Our laboratories set up lasers, mirrors and microscopes on benches that shake with the floor.
We need an optical vibration isolation table: a stiff, flat top with a grid of tapped holes, on a stand that keeps floor vibration out.

1. Volume and price: 300 tables a year, at no more than EUR 4,000 each ex works.
2. Working face: 1,000 x 1,500 mm within 1 mm, because our enclosures stand on its edge. M6 threads at 25 mm, with the outer rows 37.5 mm from the edges. Screws reach up to 20 mm below the face. Magnetic bases must hold.
3. Flat within 0.1 mm over any square metre. The top's own first resonance must be above 100 Hz.
4. Payload: 400 kg, usually spread out, sometimes centred on one quarter of the top. The top must still float then.
5. With the full payload spread out, vertical floor vibration above 10 Hz must reach the top reduced. At no frequency may it be magnified more than four times. There is no compressed air or power for the table.
6. Face level at 800 mm above the floor, bare or with the payload spread out, on floors up to 10 mm out between supports. One person levels it loaded, with at most 100 N on a 300 mm tool.
7. A 500 N sideways push at the edge, or too much weight on one corner, must not let the top leave the stand or crush the isolation.
8. Complete table under 400 kg. The top arrives by fork truck. The stand is carried in by hand, in pieces under 30 kg.
9. Clean-room air at 15 to 30 °C, wiped with isopropanol. The table must shed no dust, and spills and dropped screws must stay within reach from above.

**Design reasoning**

**1. What each corner has to carry**
- I plan for 325 kg in all: about 215 kg of floating top and 110 kg of stand.
- With the payload spread out, each isolator carries (215 + 400) × 9.81 / 4 = 1,510 N.
- The legs stand 305 and 540 mm from the middle. A payload centred on one quarter is 250 and 375 mm off centre. It adds 3,924 × (250/305 + 375/540) / 4 = 1,485 N, so the worst isolator carries 2,990 N.
- That foot carries 3,260 N with its share of the stand. If a neighbouring foot hangs free, this rises to about 4,900 N.
- With the payload spread out, a corner whose foot is off the floor hangs 725 × 9.81 / 4 = 1,780 N on its two tie bars.

**2. Stiff without the weight**
- By the free-plate formula, a solid steel top needs 46 mm to reach 100 Hz. It then weighs 540 kg. That breaks the 400 kg limit. Granite does not hold magnetic bases.
- I choose a bonded sandwich 200 mm deep, with two 5 mm steel skins on a steel honeycomb. Its bending stiffness is E·t·h²/2 with h = 195 mm, nearly 190 times that of a solid steel plate of equal weight.
- The upper skin is stainless 430, which resists wiping and holds magnets. The lower skin is painted mild steel, which is cheaper.

**3. 2,204 holes that must miss the core**
- The grid has 38 x 58 holes. The core's wave repeats with it: 115 strips of 0.3 mm galvanised steel stand at 12.5 mm, half the hole pitch, every second one turned over. Each hole opens into a cell, its centre 5.9 mm from the nearest strip.
- Open holes would swallow spills and screws. Moulded cups, 19 to a strip, close them 25.8 mm below the face. Their ties pass through notches in the core.
- One core strip and one cup strip serve the whole top, which helps the price.

**4. Rubber for spring and damper**
- Air springs isolate from lower frequencies, but there is no air supply. Steel coils have almost no damping and would need separate dampers.
- High-damping butyl rubber does both jobs. With a loss factor of 0.3 the peak is √(1 + 1/0.3²) = 3.5.
- Each isolator is 140 mm across the foot and 100 mm high, with a hollow 88 mm deep. I estimate 160 N/mm at rest and 1.4 times that in vibration. With the payload, √(896,000/615)/2π = 6.1 Hz, so isolation starts at 1.41 × 6.1 = 8.6 Hz.
- Without the hollow the rubber has about 1.8 times the section. Isolation would then start above 11 Hz, which fails the brief.

**5. Isolators inside the legs**
- Isolators under the feet would leave the heavy top about 600 mm above its springs, free to rock. I put them directly under the top.
- Each leg is a 200 mm square tube with a 5 mm wall. The rubber stands on a cap welded 75 mm below the rim, with 25 mm of room around its foot.
- The tube is sized by this room. Its compressive stress is only 4,900 / 3,840 = 1.3 MPa.

**6. A top that floats but cannot leave**
- An 8 mm load plate sits between each isolator and the top. It lands on the leg's rim 25 mm below its height on the unloaded rubber.
- Two folded ears on each plate meet the leg after 10 mm of sway. If one ear takes 500 N at its tip, it sees 500 × 62 / 640 = 48 MPa.
- An M8 screw through each ear floats in a 40 mm window in the leg and stops the top 4 mm above its height on the unloaded rubber.

**7. Levelling under load**
- Each foot is an M24 x 3 stud in a 36 mm boss, with a ball in a coned pad. Travel is 17 mm down and 40 mm up.
- With friction of 0.15, thread and ball need 4.14 mm × 4,900 N = 20.3 N·m, or 68 N at 300 mm.
- A lock nut holds the setting. A washer bolted to the stud's tip stops it before it leaves the boss.

**8. A stand that can be carried**
- Welded in one piece, the stand weighs about 110 kg. I bolt four tie bars between four legs of about 23 kg each.
- The bars are 50 x 50 x 3 mm tube. If two bars share a hanging corner equally, the long one sees 890 × 432 / 7,790 = 49 MPa.
- The bolts thread into 12 mm nut plates inside the legs, since no spanner reaches there.

**9. Closed, quiet edges**
- Folded 1.5 mm steel walls close the sides. MDF boards, 18 mm thick, damp the walls and the core.
- Vinyl, stainless corner guards and sealant shut the wood in.

**Making 300 a year**
- Top skin: laser-cut, faced, drilled and tapped on a portal mill, ground after bonding. All holes go through.
- Bottom skin: laser-cut, tapped, painted outside.
- Core strips: roll-formed from coil, with flat crests for glue.
- Cup strips and isolators: moulded, with draft. These are the only pieces that need moulds.
- Load plates, walls and guards: laser-cut and folded. Other plates: laser-cut flat.
- Legs and bars: sawn stock tube. Boards and vinyl: stock cut to length.
- Studs, bosses and pads: turned.
- Bought: screws, washers, lock nuts, circlips.

**Order of assembly**
1. Weld nut plates, base plate, boss and cap to each leg, and flanges to the bars. Powder-coat.
2. Fit the feet, then bolt on the stop washers through the caps.
3. Bolt the stand together and set in the isolators.
4. Glue the strips into a block, add boards and walls, and grind it to 189.8 mm.
5. Bond cups to the top skin, then the block between the skins. Grind the face.
6. Add vinyl, guards and load plates.
7. Lower the top, fit the retaining screws, level, and lock the nuts.

**Check against the brief**
1. Price: not costed. It must be, for 300 a year, before release. Stock tube, flat plates, repeated strips and rubber without an air system serve it.
2. Face, grid and magnets: met. It measures 1,000 x 1,500 mm, which laser cutting holds within 1 mm. Screws have 25.8 mm for the 20 needed, and magnets 5 mm of ferritic steel.
3. Flatness: to be tested; the face is ground to 0.05 mm per square metre, and the unlike skins bow some 0.02 mm more at 30 °C. Resonance: to be tested; bending alone gives about 540 Hz, and core shear lowers it.
4. Payload: to be tested. Over one quarter, the worst isolator sinks 2,990 / 160 = 19 mm by the estimated stiffness, and the load plate's outer corner stays only about 4 mm off the rim. Creep at 30 °C must be measured; if it uses this up, the legs need lower rims and longer windows.
5. Isolation: to be tested. I expect reduction from 8.6 Hz and a peak of 3.5, to be proved at 15 and 30 °C.
6. Height: met. The face reaches about 758 to 815 mm loaded and 764 to 821 mm bare, so 800 mm leaves 15 mm upward for floors 10 mm out. Levelling force: to be tested; 68 N at a friction of 0.15.
7. Push: met. The empty table tips at about 1,200 N sideways, not 500, and the ears stop the top at 48 of 235 MPa. Overload: not met yet. The rim spares the rubber, but 400 kg right at one corner may pull the opposite corner's two M8 screws with up to about 1,000 N each, and bend them across the 10 mm gap between leg and ear. With the top swayed 10 mm away, 1,000 × 20 / 26.5 = 755 MPa exceeds the 640 MPa of class 8.8, so they must become M10.
8. Mass: met, 325 of 400 kg, with legs of about 23 of 30 kg. Fork truck: met, with 844 mm between the ears on the long side.
9. Spills: met, 25.8 mm deep. Dust and wiping: to be tested.

Trade-offs:
- The bare top resonates near 10 Hz and isolates only from about 15 Hz.
- Over 215 × 305/195 = 336 kg on a long edge lifts the far side onto its screws. The table tips at about 508 kg there. Right at one corner, about 106 kg already takes the load off the opposite isolator.
- Tilt is corrected only at the feet. With the payload over one quarter, 800 mm leaves just 6 mm of lift at that corner.

design.py (build123d, millimetres) builds the pieces and their assembly, and ends with product, the parts list, where each made piece names the folder of its shop programs. Its other words: bodies: what moves as one, the first standing still; joins: how the copies of a body hold; joints: a tree, each at 0 in the pose drawn; after: joints that move first; holds_by: the pair that keeps a setting, or hand, or load; flexible: thin and springy; stops: copies that meet at the end of a range; couples: gears, screws, belts and cables; springs: their two ends; order: each copy with the way it comes from, and how far; show: about six seconds of the product at work; carries: the load of its use; yearly: how many are made in a year; spec: the ratings, loads, sizes and flows of such a product.

FILE: design.py
"""Optical table: a bonded steel honeycomb top that floats on four rubber isolators, on a bolted stand with levelling feet."""

from math import atan2, cos, degrees, radians, sqrt, tan

from build123d import *


# Top
TOP_W, TOP_L, TOP_T, WORK_Z = 1000, 1500, 200, 785  # the feet bring the face to 800 +-15, bare or loaded
SKIN_T, TOP_SKIN_R, BOTTOM_SKIN_R = 5, 2, 5
RIM_BREAK, GRID_SINK = 0.4, 6.3  # the skins' broken edges and the grid's countersinks are cut, but not drawn
GRID, GRID_THREAD, GRID_PITCH, BORDER = 25, 6, 1, 37.5  # standard face: table holes M6 at 25
COLUMNS, ROWS = (round((side - 2 * BORDER) / GRID) + 1 for side in (TOP_W, TOP_L))
UNDER_Z, CORE_Z, INNER_H = WORK_Z - TOP_T, WORK_Z - TOP_T / 2, TOP_T - 2 * SKIN_T

# Honeycomb core; a strip and its line of epoxy make half a pitch of the grid
BOND = 0.1  # epoxy between the crests and at each skin
FOIL_T, CREST, CRIMP_R, STRIP_PITCH = 0.3, 16, 1, GRID / 2
CORE_H, WAVE_H, STRIP_COUNT = INNER_H - 2 * BOND, STRIP_PITCH - BOND, 2 * ROWS - 1
NOTCH_D = 7  # clears the ties of the cups

# Cups that seal each hole from the core, half a row to a strip
CUPS, CUP_D, CUP_H, CUP_WALL, CUP_DRAFT = COLUMNS // 2, 10, 22, 1.2, 1
TIE_W, TIE_T = 3.5, 1.8

# Sides of the top, built up from the core outward
GUARD_W, SHEET_T, BEND_R = 50, 1.5, 1.5
VINYL_T = 1
WALL_FLANGE, WALL_SHORT = 16, 3.5  # steel channel with mitred flanges
BOARD_T, BOARD_H = 18, 182  # wood composite, glued between wall and core to damp both
TRIM_H = INNER_H - 1  # guards and vinyl leave a seam for sealant at each skin
BOARD_IN = BORDER - WAVE_H / 2 - BOARD_T
WALL_IN = BOARD_IN - SHEET_T
VINYL_IN = WALL_IN - VINYL_T
LIP = VINYL_IN - SHEET_T  # the skins stand out beyond the guards

# 160 N/mm each at rest; with the payload they sag 10 and resonate at 6 Hz, bare at 10 Hz, magnifying 3.5 times
# Drawn as moulded; the bare top settles 4 on them
PAYLOAD_KG = 400
RUBBER_D, RUBBER_TOP_D, RUBBER_H = 140, 128, 100
HOLLOW_D, HOLLOW_TOP_D, HOLLOW_H, HOLLOW_R = 96, 84, 88, 8
PEG_D, PEG_H, PEG_LEAD, SKIRT_D = 60, 7, 3, 106  # peg and skirt are a push fit in load plate and cap

# Load plates: screwed under the top, each with two ears that hang clear of the leg's inner faces
PLATE_T = 8
FLOAT, SWAY, RISE = 25, 10, 4  # free travel until plate meets rim, ear meets leg, or retaining screw meets window
EAR_W, EAR_H, EAR_R = 60, 70, 10
FIXING_L, FIXING_HOLE, FIXING_SPAN, FIXING_SHIFT = 16, 6.6, 5 * GRID, 2.5  # M6; set inward so that their tips stand in cells of the core
KEEP_D, KEEP_L, KEEP_PITCH, KEEP_DOWN, WINDOW_D = 8, 35, 1.25, 45, 40  # retaining screw in the ear, and its window in the leg
LOAD_Z = UNDER_Z - PLATE_T
WINDOW_Z = LOAD_Z - KEEP_DOWN + RISE - (WINDOW_D - KEEP_D) / 2

# Legs
LEG_X, LEG_Y = 305, 540
LEG_W, LEG_R = 200, 10
LEG_WALL = 5
BASE_Z, BASE_W, BASE_R = 75, 210, 8
CAP_W, CAP_R = LEG_W - 2 * LEG_WALL - 0.2, 8  # the rubber's seat: cut to the bore of each batch of tube, welded in on a depth gauge
PLUG_SPAN = 40  # two plug welds under each flange hold the nut plate, and are dressed flush
VENT_D = 10  # vents each welded bar
LEG_Z, SEAT_Z = BASE_Z + PLATE_T, LOAD_Z - RUBBER_H
LEG_H = LOAD_Z - FLOAT - LEG_Z

# Tie bars
BAR_Z, BAR_W, BAR_R = 240, 50, 6
BAR_WALL = 3
FLANGE_W, FLANGE_H, FLANGE_T, FLANGE_R = 62, 140, 8, 4  # thick enough to carry a corner whose foot is off the floor
BOLT_D, BOLT_L, BOLT_PITCH, BOLT_HOLE, BOLT_SPAN = 12, 30, 1.75, 13.5, 104
SCREW_HEADS = {6: (10, 5, 3.3), 8: (13, 6, 4.4), 12: (18, 10, 6.5)}  # ISO 4762: diameter, key, depth of socket
WASHER_BORE, WASHER_D, WASHER_T = 13, 24, 2.5
NUT_PLATE_W, NUT_PLATE_H, NUT_PLATE_T = 70, 160, 12  # tapped for the bolts, and stiffens the leg's wall
SHORT_BAR, LONG_BAR = (2 * half - LEG_W - 2 * FLANGE_T for half in (LEG_X, LEG_Y))

# Levelling feet
FOOT_D, FOOT_H, FOOT_R = 95, 24, 4
STUD_D, STUD_PITCH, LIFT = 24, 3, 40  # M24
STOP_D, STOP_T, STOP_HOLE_L = 37, 3, 30  # washer bolted on the stud's tip with thread lock; it meets the boss after LIFT
HEX_Z, HEX_AF, HEX_H, RELIEF_D, RELIEF_L, THREAD_LEAD = 26, 30, 14, 19.6, 6, 2  # turned with a spanner
BALL_R, CONE_SLOPE = 20, 30  # the stud's ball turns in a greased cone of the pad, which tilts up to 4 degrees to suit the floor
SOCKET_D, SPIGOT_D, SPIGOT_L = 18, 12, 20  # the spigot only keeps the pad from dropping off
RECESS_D, RECESS_H = 34, 14  # room for washer and circlip in the sole
GROOVE_D, GROOVE_W, END_PLAY = 11.5, 1.1, 1.5  # groove for a circlip DIN 471 12
CLIP_T, CLIP_B, CLIP_LUG, CLIP_HOLE, CLIP_GAP = 1, 1.8, 3.3, 1.7, 3.3
BOSS_D, BOSS_H, BOSS_HOLE, COLLAR_D, COLLAR_H = 50, 36, 50.5, 68, 6
NUT_AF, NUT_H = 36, 12
EDGE = 1  # chamfer on turned edges
BOSS_Z, BALL_Z = BASE_Z - COLLAR_H, HEX_Z + HEX_H
TIP_Z = BOSS_Z + BOSS_H + LIFT
STUD_L, STOP_DRILL_L = TIP_Z - BALL_Z, STOP_HOLE_L + 3 * BOLT_PITCH
CLIP_Z = RECESS_H - END_PLAY - WASHER_T - CLIP_T
CONE_H = FOOT_H - BALL_Z + BALL_R / cos(radians(CONE_SLOPE))
CONE_D = 2 * CONE_H / tan(radians(CONE_SLOPE))


def plate(width, length, radius, thickness, holes=()):
    """A plate on z = 0; holes are (diameter, places)."""
    with BuildPart() as part:
        with BuildSketch():
            RectangleRounded(width, length, radius)
            for diameter, places in holes:
                with Locations(*places):
                    Circle(diameter / 2, mode=Mode.SUBTRACT)
        extrude(amount=thickness)
    return part.part


def square_tube(width, wall, radius, length):
    with BuildPart() as part:
        with BuildSketch():
            RectangleRounded(width, width, radius)
            RectangleRounded(width - 2 * wall, width - 2 * wall, radius - wall, mode=Mode.SUBTRACT)
        extrude(amount=length)
    return part.part


def make_top_skin():
    with BuildSketch() as outline:
        RectangleRounded(TOP_W, TOP_L, TOP_SKIN_R)
    holes = [place * Wire.make_circle(GRID_THREAD / 2) for place in GridLocations(GRID, GRID, COLUMNS, ROWS)]
    with BuildPart() as part:
        extrude(Face(outline.wire(), holes), SKIN_T, clean=False)
    return part.part


def make_bottom_skin():
    return plate(TOP_W, TOP_L, BOTTOM_SKIN_R, SKIN_T, [(GRID_THREAD, FIXINGS)])


def make_cup_strip():
    """Mouths down; z = 0 is the face that is glued to the skin."""
    with BuildPart() as part:
        Box((CUPS - 1) * GRID, TIE_W, TIE_T, align=STANDING)
        for wall, mode in ((0, Mode.ADD), (CUP_WALL, Mode.SUBTRACT)):
            radius, height = CUP_D / 2 - wall, CUP_H - wall
            with GridLocations(GRID, GRID, CUPS, 1):
                Cone(radius, radius - height * tan(radians(CUP_DRAFT)), height, align=STANDING, mode=mode)
    return part.part


def crimp_angle():
    return atan2(WAVE_H - FOIL_T, GRID - CREST)


def strip_face(side):
    """Corners along one face (side = 1 or -1) of a core strip."""
    shift = side * FOIL_T / 2 * tan(crimp_angle() / 2)
    end = (COLUMNS - 1) / 2 * GRID + WAVE_H / 2
    corners = []
    for column in range(COLUMNS):
        x, way = (column - (COLUMNS - 1) / 2) * GRID, (-1) ** column
        y = (way * (WAVE_H - FOIL_T) + side * FOIL_T) / 2
        corners += [(x - CREST / 2 - way * shift, y), (x + CREST / 2 + way * shift, y)]
    return [(-end, corners[0][1]), *corners[1:-1], (end, corners[-1][1])]


def make_core_strip():
    """Half hexagons; neighbouring strips meet crest to crest."""
    with BuildPart() as part:
        with BuildSketch():
            with BuildLine():
                for side in (1, -1):
                    radii = [CRIMP_R + FOIL_T * (side == (-1) ** (k // 2)) for k in range(1, 2 * COLUMNS - 1)]
                    FilletPolyline(*strip_face(side), radius=radii)
                for end in (0, -1):
                    Line(strip_face(1)[end], strip_face(-1)[end])
            make_face()
        extrude(amount=CORE_H / 2, both=True)
        slopes = enumerate(GridLocations(GRID, GRID, COLUMNS - 1, 1))
        with Locations(*[place * Pos(0, 0, CORE_H / 2) * Rot(90, -degrees(crimp_angle()) * (-1) ** k, 0) for k, place in slopes]):
            Cylinder(NOTCH_D / 2, 2 * FOIL_T, mode=Mode.SUBTRACT)
    return part.part


def wall_length(side):
    return side - 2 * (WALL_IN + WALL_SHORT)


def make_wall(side):
    half, bend = wall_length(side) / 2, BEND_R + SHEET_T
    tip = half - (WALL_FLANGE - bend)
    with BuildPart() as part:
        with BuildSketch(Plane.YZ):
            with Locations((WALL_FLANGE, 0)):
                RectangleRounded(2 * WALL_FLANGE, CORE_H, bend)
                RectangleRounded(2 * (WALL_FLANGE - SHEET_T), CORE_H - 2 * SHEET_T, BEND_R, mode=Mode.SUBTRACT)
        extrude(amount=half, both=True)
        with BuildSketch():
            Polygon((-half, 0), (half, 0), (half, bend), (tip, WALL_FLANGE), (-tip, WALL_FLANGE), (-half, bend), align=None)
        extrude(amount=CORE_H, both=True, mode=Mode.INTERSECT)
    return part.part


def make_board(side):
    with BuildPart() as part:
        Box(side - 2 * (BOARD_IN + BOARD_T + EDGE), BOARD_T, BOARD_H)
    return part.part


def make_covering(side):
    with BuildPart() as part:
        Box(side - 2 * (VINYL_IN + BEND_R), VINYL_T, TRIM_H)
    return part.part


def make_corner_guard():
    with BuildPart() as part:
        with BuildSketch() as angle:
            Rectangle(GUARD_W, GUARD_W, align=Align.MIN)
            with Locations((SHEET_T, SHEET_T)):
                Rectangle(GUARD_W, GUARD_W, align=Align.MIN, mode=Mode.SUBTRACT)
            fillet(angle.vertices().sort_by_distance((SHEET_T, SHEET_T, 0))[0], BEND_R)
            fillet(angle.vertices().sort_by_distance((0, 0, 0))[0], BEND_R + SHEET_T)
        extrude(amount=TRIM_H / 2, both=True)
    return part.part


def make_leg():
    with BuildPart() as part:
        add(square_tube(LEG_W, LEG_WALL, LEG_R, LEG_H))
        for diameter, places in LEG_HOLES.items():
            with Locations(*places):
                Hole(diameter / 2, LEG_WALL)
    return part.part


def make_base_plate():
    return plate(BASE_W, BASE_W, BASE_R, PLATE_T, [(BOSS_HOLE, [(0, 0)])])


def make_leg_cap():
    return plate(CAP_W, CAP_W, CAP_R, PLATE_T, [(SKIRT_D, [(0, 0)])])


def make_flange():
    return plate(FLANGE_W, FLANGE_H, FLANGE_R, FLANGE_T, [(BOLT_HOLE, BOLT_PAIR), (VENT_D, [(0, 0)])])


def make_nut_plate():
    return plate(NUT_PLATE_W, NUT_PLATE_H, CAP_R, NUT_PLATE_T, [(BOLT_D, BOLT_PAIR)])


def make_tie_bar(length):
    return square_tube(BAR_W, BAR_WALL, BAR_R, length)


def make_isolator():
    """z = 0 is the face that stands on the cap."""
    tip = RUBBER_H + PEG_H
    with BuildPart() as part:
        with BuildSketch(Plane.XZ) as section:
            Polygon((HOLLOW_D / 2, -PEG_H), (SKIRT_D / 2 - EDGE, -PEG_H), (SKIRT_D / 2, PEG_LEAD - PEG_H), (SKIRT_D / 2, 0), (RUBBER_D / 2, 0),
                    (RUBBER_TOP_D / 2, RUBBER_H), (PEG_D / 2, RUBBER_H), (PEG_D / 2, tip - PEG_LEAD), (PEG_D / 2 - PEG_LEAD, tip), (0, tip),
                    (0, HOLLOW_H), (HOLLOW_TOP_D / 2, HOLLOW_H), align=None)
            fillet(section.vertices().sort_by_distance((HOLLOW_TOP_D / 2, HOLLOW_H, 0))[0], HOLLOW_R)
        revolve(axis=Axis.Z)
    return part.part


def make_load_plate():
    inner = LEG_W / 2 + SWAY
    outer = inner + PLATE_T
    with BuildPart() as part:
        add(plate(LEG_W, LEG_W, LEG_R, PLATE_T, [(PEG_D, [(0, 0)]), (FIXING_HOLE, FIXING_SQUARE)]))
        for plane in (Plane.XZ, Plane.YZ):
            with BuildSketch(plane) as ear:
                Polygon((PEG_D, 0), (inner, 0), (inner, PLATE_T - EAR_H), (outer, PLATE_T - EAR_H), (outer, PLATE_T), (PEG_D, PLATE_T), align=None)
                fillet(ear.vertices().sort_by_distance((inner, 0, 0))[0], EAR_R)
                fillet(ear.vertices().sort_by_distance((outer, PLATE_T, 0))[0], EAR_R + PLATE_T)
            extrude(amount=EAR_W / 2, both=True)
        with Locations(*EAR_HOLES):
            Hole(KEEP_D / 2, PLATE_T)
    return part.part


def make_boss():
    with BuildPart() as part:
        Cylinder(COLLAR_D / 2, COLLAR_H, align=STANDING)
        Cylinder(BOSS_D / 2, BOSS_H, align=STANDING)
        rims = part.edges().filter_by(GeomType.CIRCLE).sort_by(Axis.Z)
        chamfer([rims[0], rims[-1]], EDGE)
        Hole(STUD_D / 2)
    return part.part


def make_foot_pad():
    with BuildPart() as part:
        Cylinder(FOOT_D / 2, FOOT_H, align=STANDING)
        fillet(part.edges().filter_by(GeomType.CIRCLE), FOOT_R)
        with Locations((0, 0, FOOT_H)):
            CounterSinkHole(SOCKET_D / 2, CONE_D / 2, counter_sink_angle=180 - 2 * CONE_SLOPE)
        Cylinder(RECESS_D / 2, RECESS_H, align=STANDING, mode=Mode.SUBTRACT)
    return part.part


def make_stud():
    """z = 0 is the underside of the hexagon."""
    with BuildPart() as part:
        with Locations((0, 0, HEX_H)):
            Sphere(BALL_R)
        split(bisect_by=Plane.XY, keep=Keep.BOTTOM)
        with BuildSketch():
            RegularPolygon(HEX_AF / 2, 6, major_radius=False)
        extrude(amount=HEX_H)
        for diameter, start, length in ((SPIGOT_D, -SPIGOT_L, SPIGOT_L), (RELIEF_D, HEX_H, RELIEF_L), (STUD_D, HEX_H + RELIEF_L, STUD_L - RELIEF_L)):
            with Locations((0, 0, start)):
                Cylinder(diameter / 2, length, align=STANDING)
        chamfer(part.edges().sort_by(Axis.Z)[0], EDGE)
        chamfer(part.edges().sort_by(Axis.Z)[-1], THREAD_LEAD)
        with BuildSketch(Plane.XY.offset(CLIP_Z - HEX_Z)):
            Circle(SOCKET_D / 2)
            Circle(GROOVE_D / 2, mode=Mode.SUBTRACT)
        extrude(amount=GROOVE_W, mode=Mode.SUBTRACT)
        with Locations((0, 0, HEX_H + STUD_L)):
            CounterBoreHole((BOLT_D - BOLT_PITCH) / 2, BOLT_D / 2, STOP_HOLE_L, STOP_DRILL_L)
    return part.part


def make_circlip():
    inner, across = GROOVE_D / 2, (CLIP_GAP + CLIP_LUG) / 2
    down = sqrt((inner + CLIP_LUG - CLIP_HOLE) ** 2 - across**2)
    with BuildPart() as part:
        with BuildSketch() as flat:
            with Locations((0, 0.2 * CLIP_B)):
                Circle(inner + 0.8 * CLIP_B)
            with Locations((-across, -0.6 * inner), (across, -0.6 * inner)):
                Rectangle(CLIP_LUG, inner + CLIP_LUG, align=(Align.CENTER, Align.MAX))
            Circle(inner + CLIP_LUG, mode=Mode.INTERSECT)
            Circle(inner, mode=Mode.SUBTRACT)
            Rectangle(CLIP_GAP, inner + 2 * CLIP_LUG, align=(Align.CENTER, Align.MAX), mode=Mode.SUBTRACT)
            fillet(flat.vertices(), 0.15 * CLIP_B)
            with Locations((-across, -down), (across, -down)):
                Circle(CLIP_HOLE / 2, mode=Mode.SUBTRACT)
        extrude(amount=CLIP_T)
    return part.part


def make_lock_nut():
    with BuildPart() as part:
        Cylinder(0.6 * NUT_AF, NUT_H, align=STANDING)
        chamfer(part.edges().filter_by(GeomType.CIRCLE), 0.11 * NUT_AF)
        with BuildSketch():
            RegularPolygon(NUT_AF / 2, 6, major_radius=False)
            Circle(STUD_D / 2, mode=Mode.SUBTRACT)
        extrude(amount=NUT_H, mode=Mode.INTERSECT)
    return part.part


def make_screw(diameter, length):
    head, key, socket = SCREW_HEADS[diameter]
    with BuildPart() as part:
        Cylinder(head / 2, diameter, align=STANDING)
        with Locations((0, 0, -length)):
            Cylinder(diameter / 2, length, align=STANDING)
        rims = part.edges().filter_by(GeomType.CIRCLE).sort_by(Axis.Z)
        chamfer([rims[0], rims[-1]], diameter / 12)
        with BuildSketch(Plane.XY.offset(diameter)):
            RegularPolygon(key / 2, 6, major_radius=False)
        extrude(amount=-socket, mode=Mode.SUBTRACT)
    return part.part


def make_washer(diameter, thickness):
    with BuildPart() as part:
        Cylinder(diameter / 2, thickness, align=STANDING)
        Hole(WASHER_BORE / 2)
    return part.part


def corners(x, y, z):
    """Four places, anticlockwise from the front left, each with its +x and +y toward the middle."""
    return [Pos(sx * x, sy * y, z) * Rot(0, 0, 90 * k) for k, (sx, sy) in enumerate(CORNERS)]


def ends(inset):
    """The two short sides of the top, each with its +y inward."""
    return [Rot(0, 0, angle) * Pos(0, inset - TOP_L / 2, CORE_Z) for angle in (0, 180)]


def flanks(inset):
    """The two long sides of the top, each with its +y inward."""
    return [Rot(0, 0, angle) * Pos(0, inset - TOP_W / 2, CORE_Z) for angle in (90, 270)]


def legs(z):
    return corners(LEG_X, LEG_Y, z)


def inner_faces(half, z):
    """The two sides of a leg that look toward its neighbours, each with its z outward."""
    return [Rot(0, 0, angle) * Pos(0, -half, z) * Rot(90, 0, 0) for angle in (90, 180)]


STANDING = (Align.CENTER, Align.CENTER, Align.MIN)
CORNERS = [(-1, -1), (1, -1), (1, 1), (-1, 1)]
BOLT_PAIR, PLUG_PAIR = ([Pos(0, way * span / 2) for way in (-1, 1)] for span in (BOLT_SPAN, PLUG_SPAN))
FLANGES = [leg * face for leg in legs(0) for face in inner_faces(LEG_W / 2, BAR_Z)]
BOLTS = [flange * bolt for flange in FLANGES for bolt in BOLT_PAIR]
LEG_HOLES = {BOLT_HOLE: [face * hole for face in inner_faces(LEG_W / 2, BAR_Z - LEG_Z) for hole in BOLT_PAIR + PLUG_PAIR],
             WINDOW_D: inner_faces(LEG_W / 2, WINDOW_Z - LEG_Z)}
EAR_HOLES = inner_faces(LEG_W / 2 + SWAY + PLATE_T, -KEEP_DOWN)
FIXING_SQUARE = [Pos(FIXING_SHIFT, FIXING_SHIFT) * place for place in GridLocations(FIXING_SPAN, FIXING_SPAN, 2, 2)]
FIXINGS = [leg * hole for leg in legs(0) for hole in FIXING_SQUARE]

if __name__ == "__main__":
    strip, cup_strip, guard = make_core_strip(), make_cup_strip(), make_corner_guard()
    short_wall, short_board, short_covering = make_wall(TOP_W), make_board(TOP_W), make_covering(TOP_W)
    long_wall, long_board, long_covering = make_wall(TOP_L), make_board(TOP_L), make_covering(TOP_L)
    leg, base_plate, leg_cap, boss = make_leg(), make_base_plate(), make_leg_cap(), make_boss()
    flange, short_bar, long_bar = make_flange(), make_tie_bar(SHORT_BAR), make_tie_bar(LONG_BAR)
    bolt, washer, stop_washer, nut_plate = make_screw(BOLT_D, BOLT_L), make_washer(WASHER_D, WASHER_T), make_washer(STOP_D, STOP_T), make_nut_plate()
    foot_pad, stud, circlip, lock_nut = make_foot_pad(), make_stud(), make_circlip(), make_lock_nut()
    isolator, load_plate, fixing_screw, retaining_screw = make_isolator(), make_load_plate(), make_screw(GRID_THREAD, FIXING_L), make_screw(KEEP_D, KEEP_L)
    strips = [Pos(0, (row - (STRIP_COUNT - 1) / 2) * STRIP_PITCH, CORE_Z) * Rot(180 * (row % 2), 0, 0) for row in range(STRIP_COUNT)]
    cups = [place * Pos(0, 0, WORK_Z - SKIN_T) * Rot(180, 0, 0) for place in GridLocations(CUPS * GRID, GRID, 2, ROWS)]
    assembly = Compound(children=[
        *[place * leg for place in legs(LEG_Z)],  # Leg
        *[place * base_plate for place in legs(BASE_Z)],  # Base plate
        *[place * boss for place in legs(BOSS_Z)],  # Boss
        *[place * leg_cap for place in legs(SEAT_Z - PLATE_T)],  # Leg cap
        *[place * Pos(0, 0, -LEG_WALL - NUT_PLATE_T) * nut_plate for place in FLANGES],  # Nut plate
        *[place * flange for place in FLANGES],  # Flange
        *[place * Pos(0, 0, FLANGE_T) * short_bar for place in FLANGES[0::4]],  # Short tie bar
        *[place * Pos(0, 0, FLANGE_T) * long_bar for place in FLANGES[2::4]],  # Long tie bar
        *[place * Pos(0, 0, FLANGE_T) * washer for place in BOLTS],  # Washer
        *[place * Pos(0, 0, FLANGE_T + WASHER_T) * bolt for place in BOLTS],  # Bolt
        *[place * foot_pad for place in legs(0)],  # Foot pad
        *[place * stud for place in legs(HEX_Z)],  # Stud
        *[place * washer for place in legs(CLIP_Z + CLIP_T)],  # Pad washer
        *[place * circlip for place in legs(CLIP_Z)],  # Circlip
        *[place * lock_nut for place in legs(BOSS_Z - NUT_H)],  # Lock nut
        *[place * stop_washer for place in legs(TIP_Z)],  # Stop washer
        *[place * bolt for place in legs(TIP_Z + STOP_T)],  # Stop bolt
        *[place * isolator for place in legs(SEAT_Z)],  # Isolator
        *[place * load_plate for place in legs(LOAD_Z)],  # Load plate
        *[place * Pos(0, 0, LOAD_Z) * Rot(180, 0, 0) * fixing_screw for place in FIXINGS],  # Fixing screw
        *[place * hole * retaining_screw for place in legs(LOAD_Z) for hole in EAR_HOLES],  # Retaining screw
        Location((0, 0, UNDER_Z)) * make_bottom_skin(),  # Bottom skin-1
        *[place * strip for place in strips],  # Core strip
        *[place * cup_strip for place in cups],  # Cup strip
        *[place * short_wall for place in ends(WALL_IN)],  # Short wall
        *[place * long_wall for place in flanks(WALL_IN)],  # Long wall
        *[place * short_board for place in ends(BOARD_IN + BOARD_T / 2)],  # Short damping board
        *[place * long_board for place in flanks(BOARD_IN + BOARD_T / 2)],  # Long damping board
        *[place * short_covering for place in ends(VINYL_IN + VINYL_T / 2)],  # Short covering
        *[place * long_covering for place in flanks(VINYL_IN + VINYL_T / 2)],  # Long covering
        *[place * guard for place in corners(TOP_W / 2 - LIP, TOP_L / 2 - LIP, CORE_Z)],  # Corner guard
        Location((0, 0, WORK_Z - SKIN_T)) * make_top_skin(),  # Top skin-1
    ])


def copies(name, count, first=1):
    return [f"{name}-{n}" for n in range(first, first + count)]


def put(names, way, travel):
    return {"put": names, "from": list(way), "travel": travel}


def thread(diameter, pitch, start, length, male=False):
    return {"male": male, "d": diameter, "pitch": pitch, "from": start.position, "to": (start * Pos(0, 0, -length)).position}


def outward(flange):
    """The way from a leg along the bar, at the flange of that number."""
    return Vector(*(round(v) for v in Plane(FLANGES[flange - 1]).z_dir))


UP, DOWN, FOUR = (0, 0, 1), (0, 0, -1), (1, 2, 3, 4)
STEEL, POWDER = "mild steel S235", "#23272e paint"
MADE = {
    "Top skin": ("stainless steel 430", "stainless steel"),
    "Corner guard": ("stainless steel 304", "stainless steel"),
    "Core strip": ("galvanised steel DX51D", "zinc steel"),
    "Cup strip": ("PBT-GF30", "black plastic"),
    "Isolator": ("rubber", "black rubber"),
    "Stud": ("steel C45", "zinc steel"),
    "Load plate": (STEEL, "zinc steel"),
    "Nut plate": (STEEL, "steel"),  # deep inside the leg, where no powder reaches
    **dict.fromkeys(("Short wall", "Long wall"), ("galvanised steel DX51D", "zinc steel")),
    **dict.fromkeys(("Short damping board", "Long damping board"), ("MDF", "MDF")),
    **dict.fromkeys(("Short covering", "Long covering"), ("PVC", "#161616 plastic")),
    **dict.fromkeys(("Bottom skin", "Leg", "Base plate", "Boss", "Leg cap", "Flange", "Short tie bar", "Long tie bar", "Foot pad"), (STEEL, POWDER)),
}
PIECES = {name: {"folder": name.lower().replace(" ", "_"), "material": material, "finish": finish} for name, (material, finish) in MADE.items()}
PIECES["Boss"]["threads"] = [thread(STUD_D, STUD_PITCH, Pos(0, 0, BOSS_H), BOSS_H)]
PIECES["Nut plate"]["threads"] = [thread(BOLT_D, BOLT_PITCH, hole * Pos(0, 0, NUT_PLATE_T), NUT_PLATE_T) for hole in BOLT_PAIR]
PIECES["Bottom skin"]["threads"] = [thread(GRID_THREAD, GRID_PITCH, hole * Pos(0, 0, SKIN_T), SKIN_T) for hole in FIXINGS]
PIECES["Load plate"]["threads"] = [thread(KEEP_D, KEEP_PITCH, hole, PLATE_T) for hole in EAR_HOLES]
PIECES["Stud"]["threads"] = [thread(STUD_D, STUD_PITCH, Pos(0, 0, HEX_H + STUD_L), STUD_L - RELIEF_L, male=True),
                             thread(BOLT_D, BOLT_PITCH, Pos(0, 0, HEX_H + STUD_L), STOP_HOLE_L)]

STRIPS, CUP_STRIPS = copies("Core strip", STRIP_COUNT), copies("Cup strip", 2 * ROWS)
SIDES = [("Short {}-1", (0, -1, 0)), ("Long {}-1", (1, 0, 0)), ("Short {}-2", (0, 1, 0)), ("Long {}-2", (-1, 0, 0))]
BARS = {"Short tie bar-1": (1, 4), "Long tie bar-1": (3, 6), "Short tie bar-2": (5, 8), "Long tie bar-2": (7, 2)}  # with their flanges
DROP = BOSS_Z - NUT_H - BALL_Z
LIFT_TURN, DROP_TURN = (360 * travel / STUD_PITCH for travel in (LIFT, DROP))
UNLOCKED = {f"lock {n}": -DROP_TURN for n in FOUR}
RAISED = {f"level {n}": -LIFT_TURN for n in FOUR}

JOINS = [
    # MIG fillet welds; the beads are not drawn
    *[[f"{a}-{n}", f"{b}-{n}", "weld"] for n in FOUR for a, b in (("Base plate", "Leg"), ("Boss", "Base plate"), ("Leg cap", "Leg"))],
    *[[f"Flange-{n}", bar, "weld"] for bar, pair in BARS.items() for n in pair],
    # plug welds from outside, while two slave bolts locate the plate and shield its threads
    *[[nut, f"Leg-{n}", "weld"] for n in FOUR for nut in copies("Nut plate", 2, 2 * n - 1)],
    # sprung into its groove with pliers
    *[[f"Circlip-{n}", f"Stud-{n}", "snap"] for n in FOUR],
    # epoxy rolled onto the rims; they cure first, and keep the core's epoxy out of the threads
    *[[cups, "Top skin-1", "glue"] for cups in CUP_STRIPS],
    # epoxy; the block cures in a comb at STRIP_PITCH, the panel under a flat press, with the walls' corners filled
    *[[a, b, "glue"] for a, b in zip(STRIPS, STRIPS[1:])],
    *[[web, skin, "glue"] for web in STRIPS + [side.format("wall") for side, _ in SIDES] for skin in ("Top skin-1", "Bottom skin-1")],
    # elastic glue; the bead of sealant along the skins is not drawn
    *[[side.format(layer), side.format("wall"), "glue"] for side, _ in SIDES for layer in ("damping board", "covering")],
    *[[f"Short damping board-{n}", strip, "glue"] for n, strip in ((1, STRIPS[0]), (2, STRIPS[-1]))],
    *[[board, strip, "glue"] for board in copies("Long damping board", 2) for strip in STRIPS[1:-1]],
    *[[f"Corner guard-{n}", SIDES[n - k][0].format("covering"), "glue"] for n in FOUR for k in (1, 2)],
]


def leg_steps(n):
    return [
        {"put": [f"Leg-{n}"]},
        *[put([f"Nut plate-{f}"], -outward(f), 30) for f in (2 * n - 1, 2 * n)],
        put([f"Base plate-{n}"], DOWN, 30), put([f"Boss-{n}"], DOWN, 50), put([f"Leg cap-{n}"], UP, 100),
        {"group": f"foot {n}", "steps": [{"put": [f"Foot pad-{n}"]}, put([f"Stud-{n}"], UP, 40), put([f"Pad washer-{n}"], DOWN, 20),
                                         put([f"Circlip-{n}"], DOWN, 20), put([f"Lock nut-{n}"], UP, 100)]},
        put([f"@foot {n}"], DOWN, 90),
        put([f"Stop washer-{n}"], UP, LEG_H), put([f"Stop bolt-{n}"], UP, LEG_H),  # through the cap, on a long extension
    ]


def bar_steps(bar, pair):
    return [
        {"group": bar.lower(), "steps": [{"put": [bar]}, *[put([f"Flange-{f}"], -outward(f), 30) for f in pair]]},
        put([f"@{bar.lower()}"], UP, 450),
        *[put(copies(name, 2, 2 * f - 1), outward(f), 40) for f in pair for name in ("Washer", "Bolt")],
    ]


def wall_steps(side, way):
    wall = side.format("wall")
    return [{"group": wall.lower(), "steps": [{"put": [wall]}, put([side.format("damping board")], -Vector(way), 30)]}, put([f"@{wall.lower()}"], way, 50)]


ORDER = [
    *[{"group": f"leg {n}", "steps": leg_steps(n)} for n in FOUR],
    {"put": [f"@leg {n}" for n in FOUR]},
    *[step for bar, pair in BARS.items() for step in bar_steps(bar, pair)],
    put(copies("Isolator", 4), UP, 100),
    {"group": "top", "steps": [  # built face down
        {"put": ["Top skin-1"]},
        put(CUP_STRIPS, DOWN, 30),
        {"group": "core", "steps": [  # stacked, framed, and then ground to one height
            {"put": STRIPS[:1]}, *[put([strip], (0, 1, 0), 15) for strip in STRIPS[1:]],
            *[step for side, way in SIDES for step in wall_steps(side, way)],
        ]},
        put(["@core"], DOWN, 30),
        put(["Bottom skin-1"], DOWN, 50),
        *[put([side.format("covering")], way, 30) for side, way in SIDES],
        *[put([f"Corner guard-{n}"], (*corner, 0), 80) for n, corner in zip(FOUR, CORNERS)],
        put(copies("Load plate", 4), DOWN, 30), put(copies("Fixing screw", len(FIXINGS)), DOWN, 30),
    ]},
    put(["@top"], UP, 100),
    *[put([f"Retaining screw-{n}"], outward(n), 40) for n in range(1, 9)],
]

product = {
    "name": "Optical vibration isolation table",
    "yearly": 300,
    "pieces": {
        **PIECES,
        **dict.fromkeys(("Bolt", "Stop bolt"), {"bought": f"ISO4762 M{BOLT_D}x{BOLT_L}", "finish": "zinc steel"}),
        **dict.fromkeys(("Washer", "Pad washer"), {"bought": f"ISO7089 M{BOLT_D}", "finish": "zinc steel"}),
        "Fixing screw": {"bought": f"ISO4762 M{GRID_THREAD}x{FIXING_L}", "finish": "zinc steel"},
        "Retaining screw": {"bought": f"ISO4762 M{KEEP_D}x{KEEP_L}", "finish": "zinc steel"},
        "Stop washer": {"bought": "large or penny washer ISO7093 M12, 37 x 3, zinc steel", "material": "mild steel", "finish": "zinc steel", "grams": 22},
        "Lock nut": {"bought": f"ISO4035 M{STUD_D}", "finish": "zinc steel"},
        "Circlip": {"bought": "shaft circlip DIN 471 12 x 1, groove 11.5 x 1.1", "material": "spring steel", "finish": "blackened spring steel", "grams": 0.5, "flexible": True},
    },
    "bodies": {
        "pads": copies("Foot pad", 4),
        "stand": [*BARS, *copies("Flange", 8), *copies("Nut plate", 8), *[copy for name in ("Washer", "Bolt") for copy in copies(name, len(BOLTS))],
                  *[copy for name in ("Leg", "Base plate", "Boss", "Leg cap", "Isolator") for copy in copies(name, 4)]],
        "top": ["Top skin-1", "Bottom skin-1", *STRIPS, *CUP_STRIPS, *copies("Corner guard", 4), *copies("Load plate", 4),
                *copies("Fixing screw", len(FIXINGS)), *copies("Retaining screw", 8),
                *[side.format(layer) for side, _ in SIDES for layer in ("wall", "damping board", "covering")]],
        **{f"stud {n}": [f"{name}-{n}" for name in ("Stud", "Pad washer", "Circlip", "Stop washer", "Stop bolt")] for n in FOUR},
        **{f"nut {n}": [f"Lock nut-{n}"] for n in FOUR},
    },
    "joins": JOINS,
    "joints": [
        # each stud lifts only its own corner, and the stand then tilts on the balls; here all four rise together
        {"name": "height", "type": "slide", "on": "pads", "moves": "stand", "at": [0, 0, BOSS_Z], "axis": UP, "range": [-DROP, LIFT]},
        # no guide but the rubber, on which the top also sways and rocks
        {"name": "float", "type": "slide", "on": "stand", "moves": "top", "at": [0, 0, UNDER_Z], "axis": UP, "range": [-FLOAT, RISE], "holds_by": "load"},
        # half a turn of its own nut frees a stud
        *[{"name": f"level {n}", "type": "hinge", "on": "pads", "moves": f"stud {n}", "at": place.position, "axis": UP, "range": [-LIFT_TURN, DROP_TURN],
           "after": UNLOCKED, "holds_by": [f"Lock nut-{n}", f"Boss-{n}"]} for n, place in zip(FOUR, legs(FOOT_H))],
        # a nut locks wherever it meets its boss; its range is the one at full height
        *[{"name": f"lock {n}", "type": "screw", "on": f"stud {n}", "moves": f"nut {n}", "at": place.position, "axis": UP, "pitch": STUD_PITCH,
           "range": [-DROP_TURN, LIFT_TURN], "after": RAISED} for n, place in zip(FOUR, legs(BOSS_Z))],
    ],
    "couples": [{"follows": "height", "drive": f"level {n}", "ratio": -STUD_PITCH / 360, "between": [f"Boss-{n}", f"Stud-{n}"]} for n in FOUR],
    "stops": [{"joint": "float", "at": -FLOAT, "between": ["Load plate-1", "Leg-1"]},
              {"joint": "float", "at": RISE, "between": ["Retaining screw-1", "Leg-1"]},
              # every foot has these two stops
              {"joint": "level 4", "at": -LIFT_TURN, "between": ["Stop washer-4", "Boss-4"]},
              {"joint": "level 4", "at": DROP_TURN, "between": ["Lock nut-4", "Boss-4"]},
              *[{"joint": f"lock {n}", "at": at, "between": [f"Lock nut-{n}", f"{stop}-{n}"]} for n in FOUR for at, stop in ((LIFT_TURN, "Boss"), (-DROP_TURN, "Stud"))]],
    "springs": [{"copy": f"Isolator-{n}", "from": ["stand", low.position], "to": ["top", high.position]} for n, low, high in zip(FOUR, legs(SEAT_Z), legs(LOAD_Z))],
    "order": ORDER,
    "show": [
        {"move": {f"lock {n}": -360 for n in FOUR}, "seconds": 0.5},
        {"move": {f"level {n}": -3000 for n in FOUR}, "seconds": 2},
        {"move": {f"lock {n}": 3000 for n in FOUR}, "seconds": 1.5},
        *[{"move": {"float": sag}, "seconds": 0.5} for sag in (-16, -6, -12, -10)],
    ],
    "carries": [{"on": ["Top skin-1"], "newtons": 10 * PAYLOAD_KG}],
    "spec": {
        "size": [TOP_W, TOP_L, WORK_Z],
        "mates": [["Top skin-1", "table holes M6", [GRID / 2, GRID / 2, WORK_Z], UP]],
        "loads": [{"on": "Top skin-1", "newtons": 10 * PAYLOAD_KG, "way": DOWN}],
        "work": [{"drive": "level 4", "by": "hand", "out": "height", "travel": DROP + LIFT}],  # by a spanner 300 long
        "range_c": [15, 30],
        "grams": 325000,
    },
}
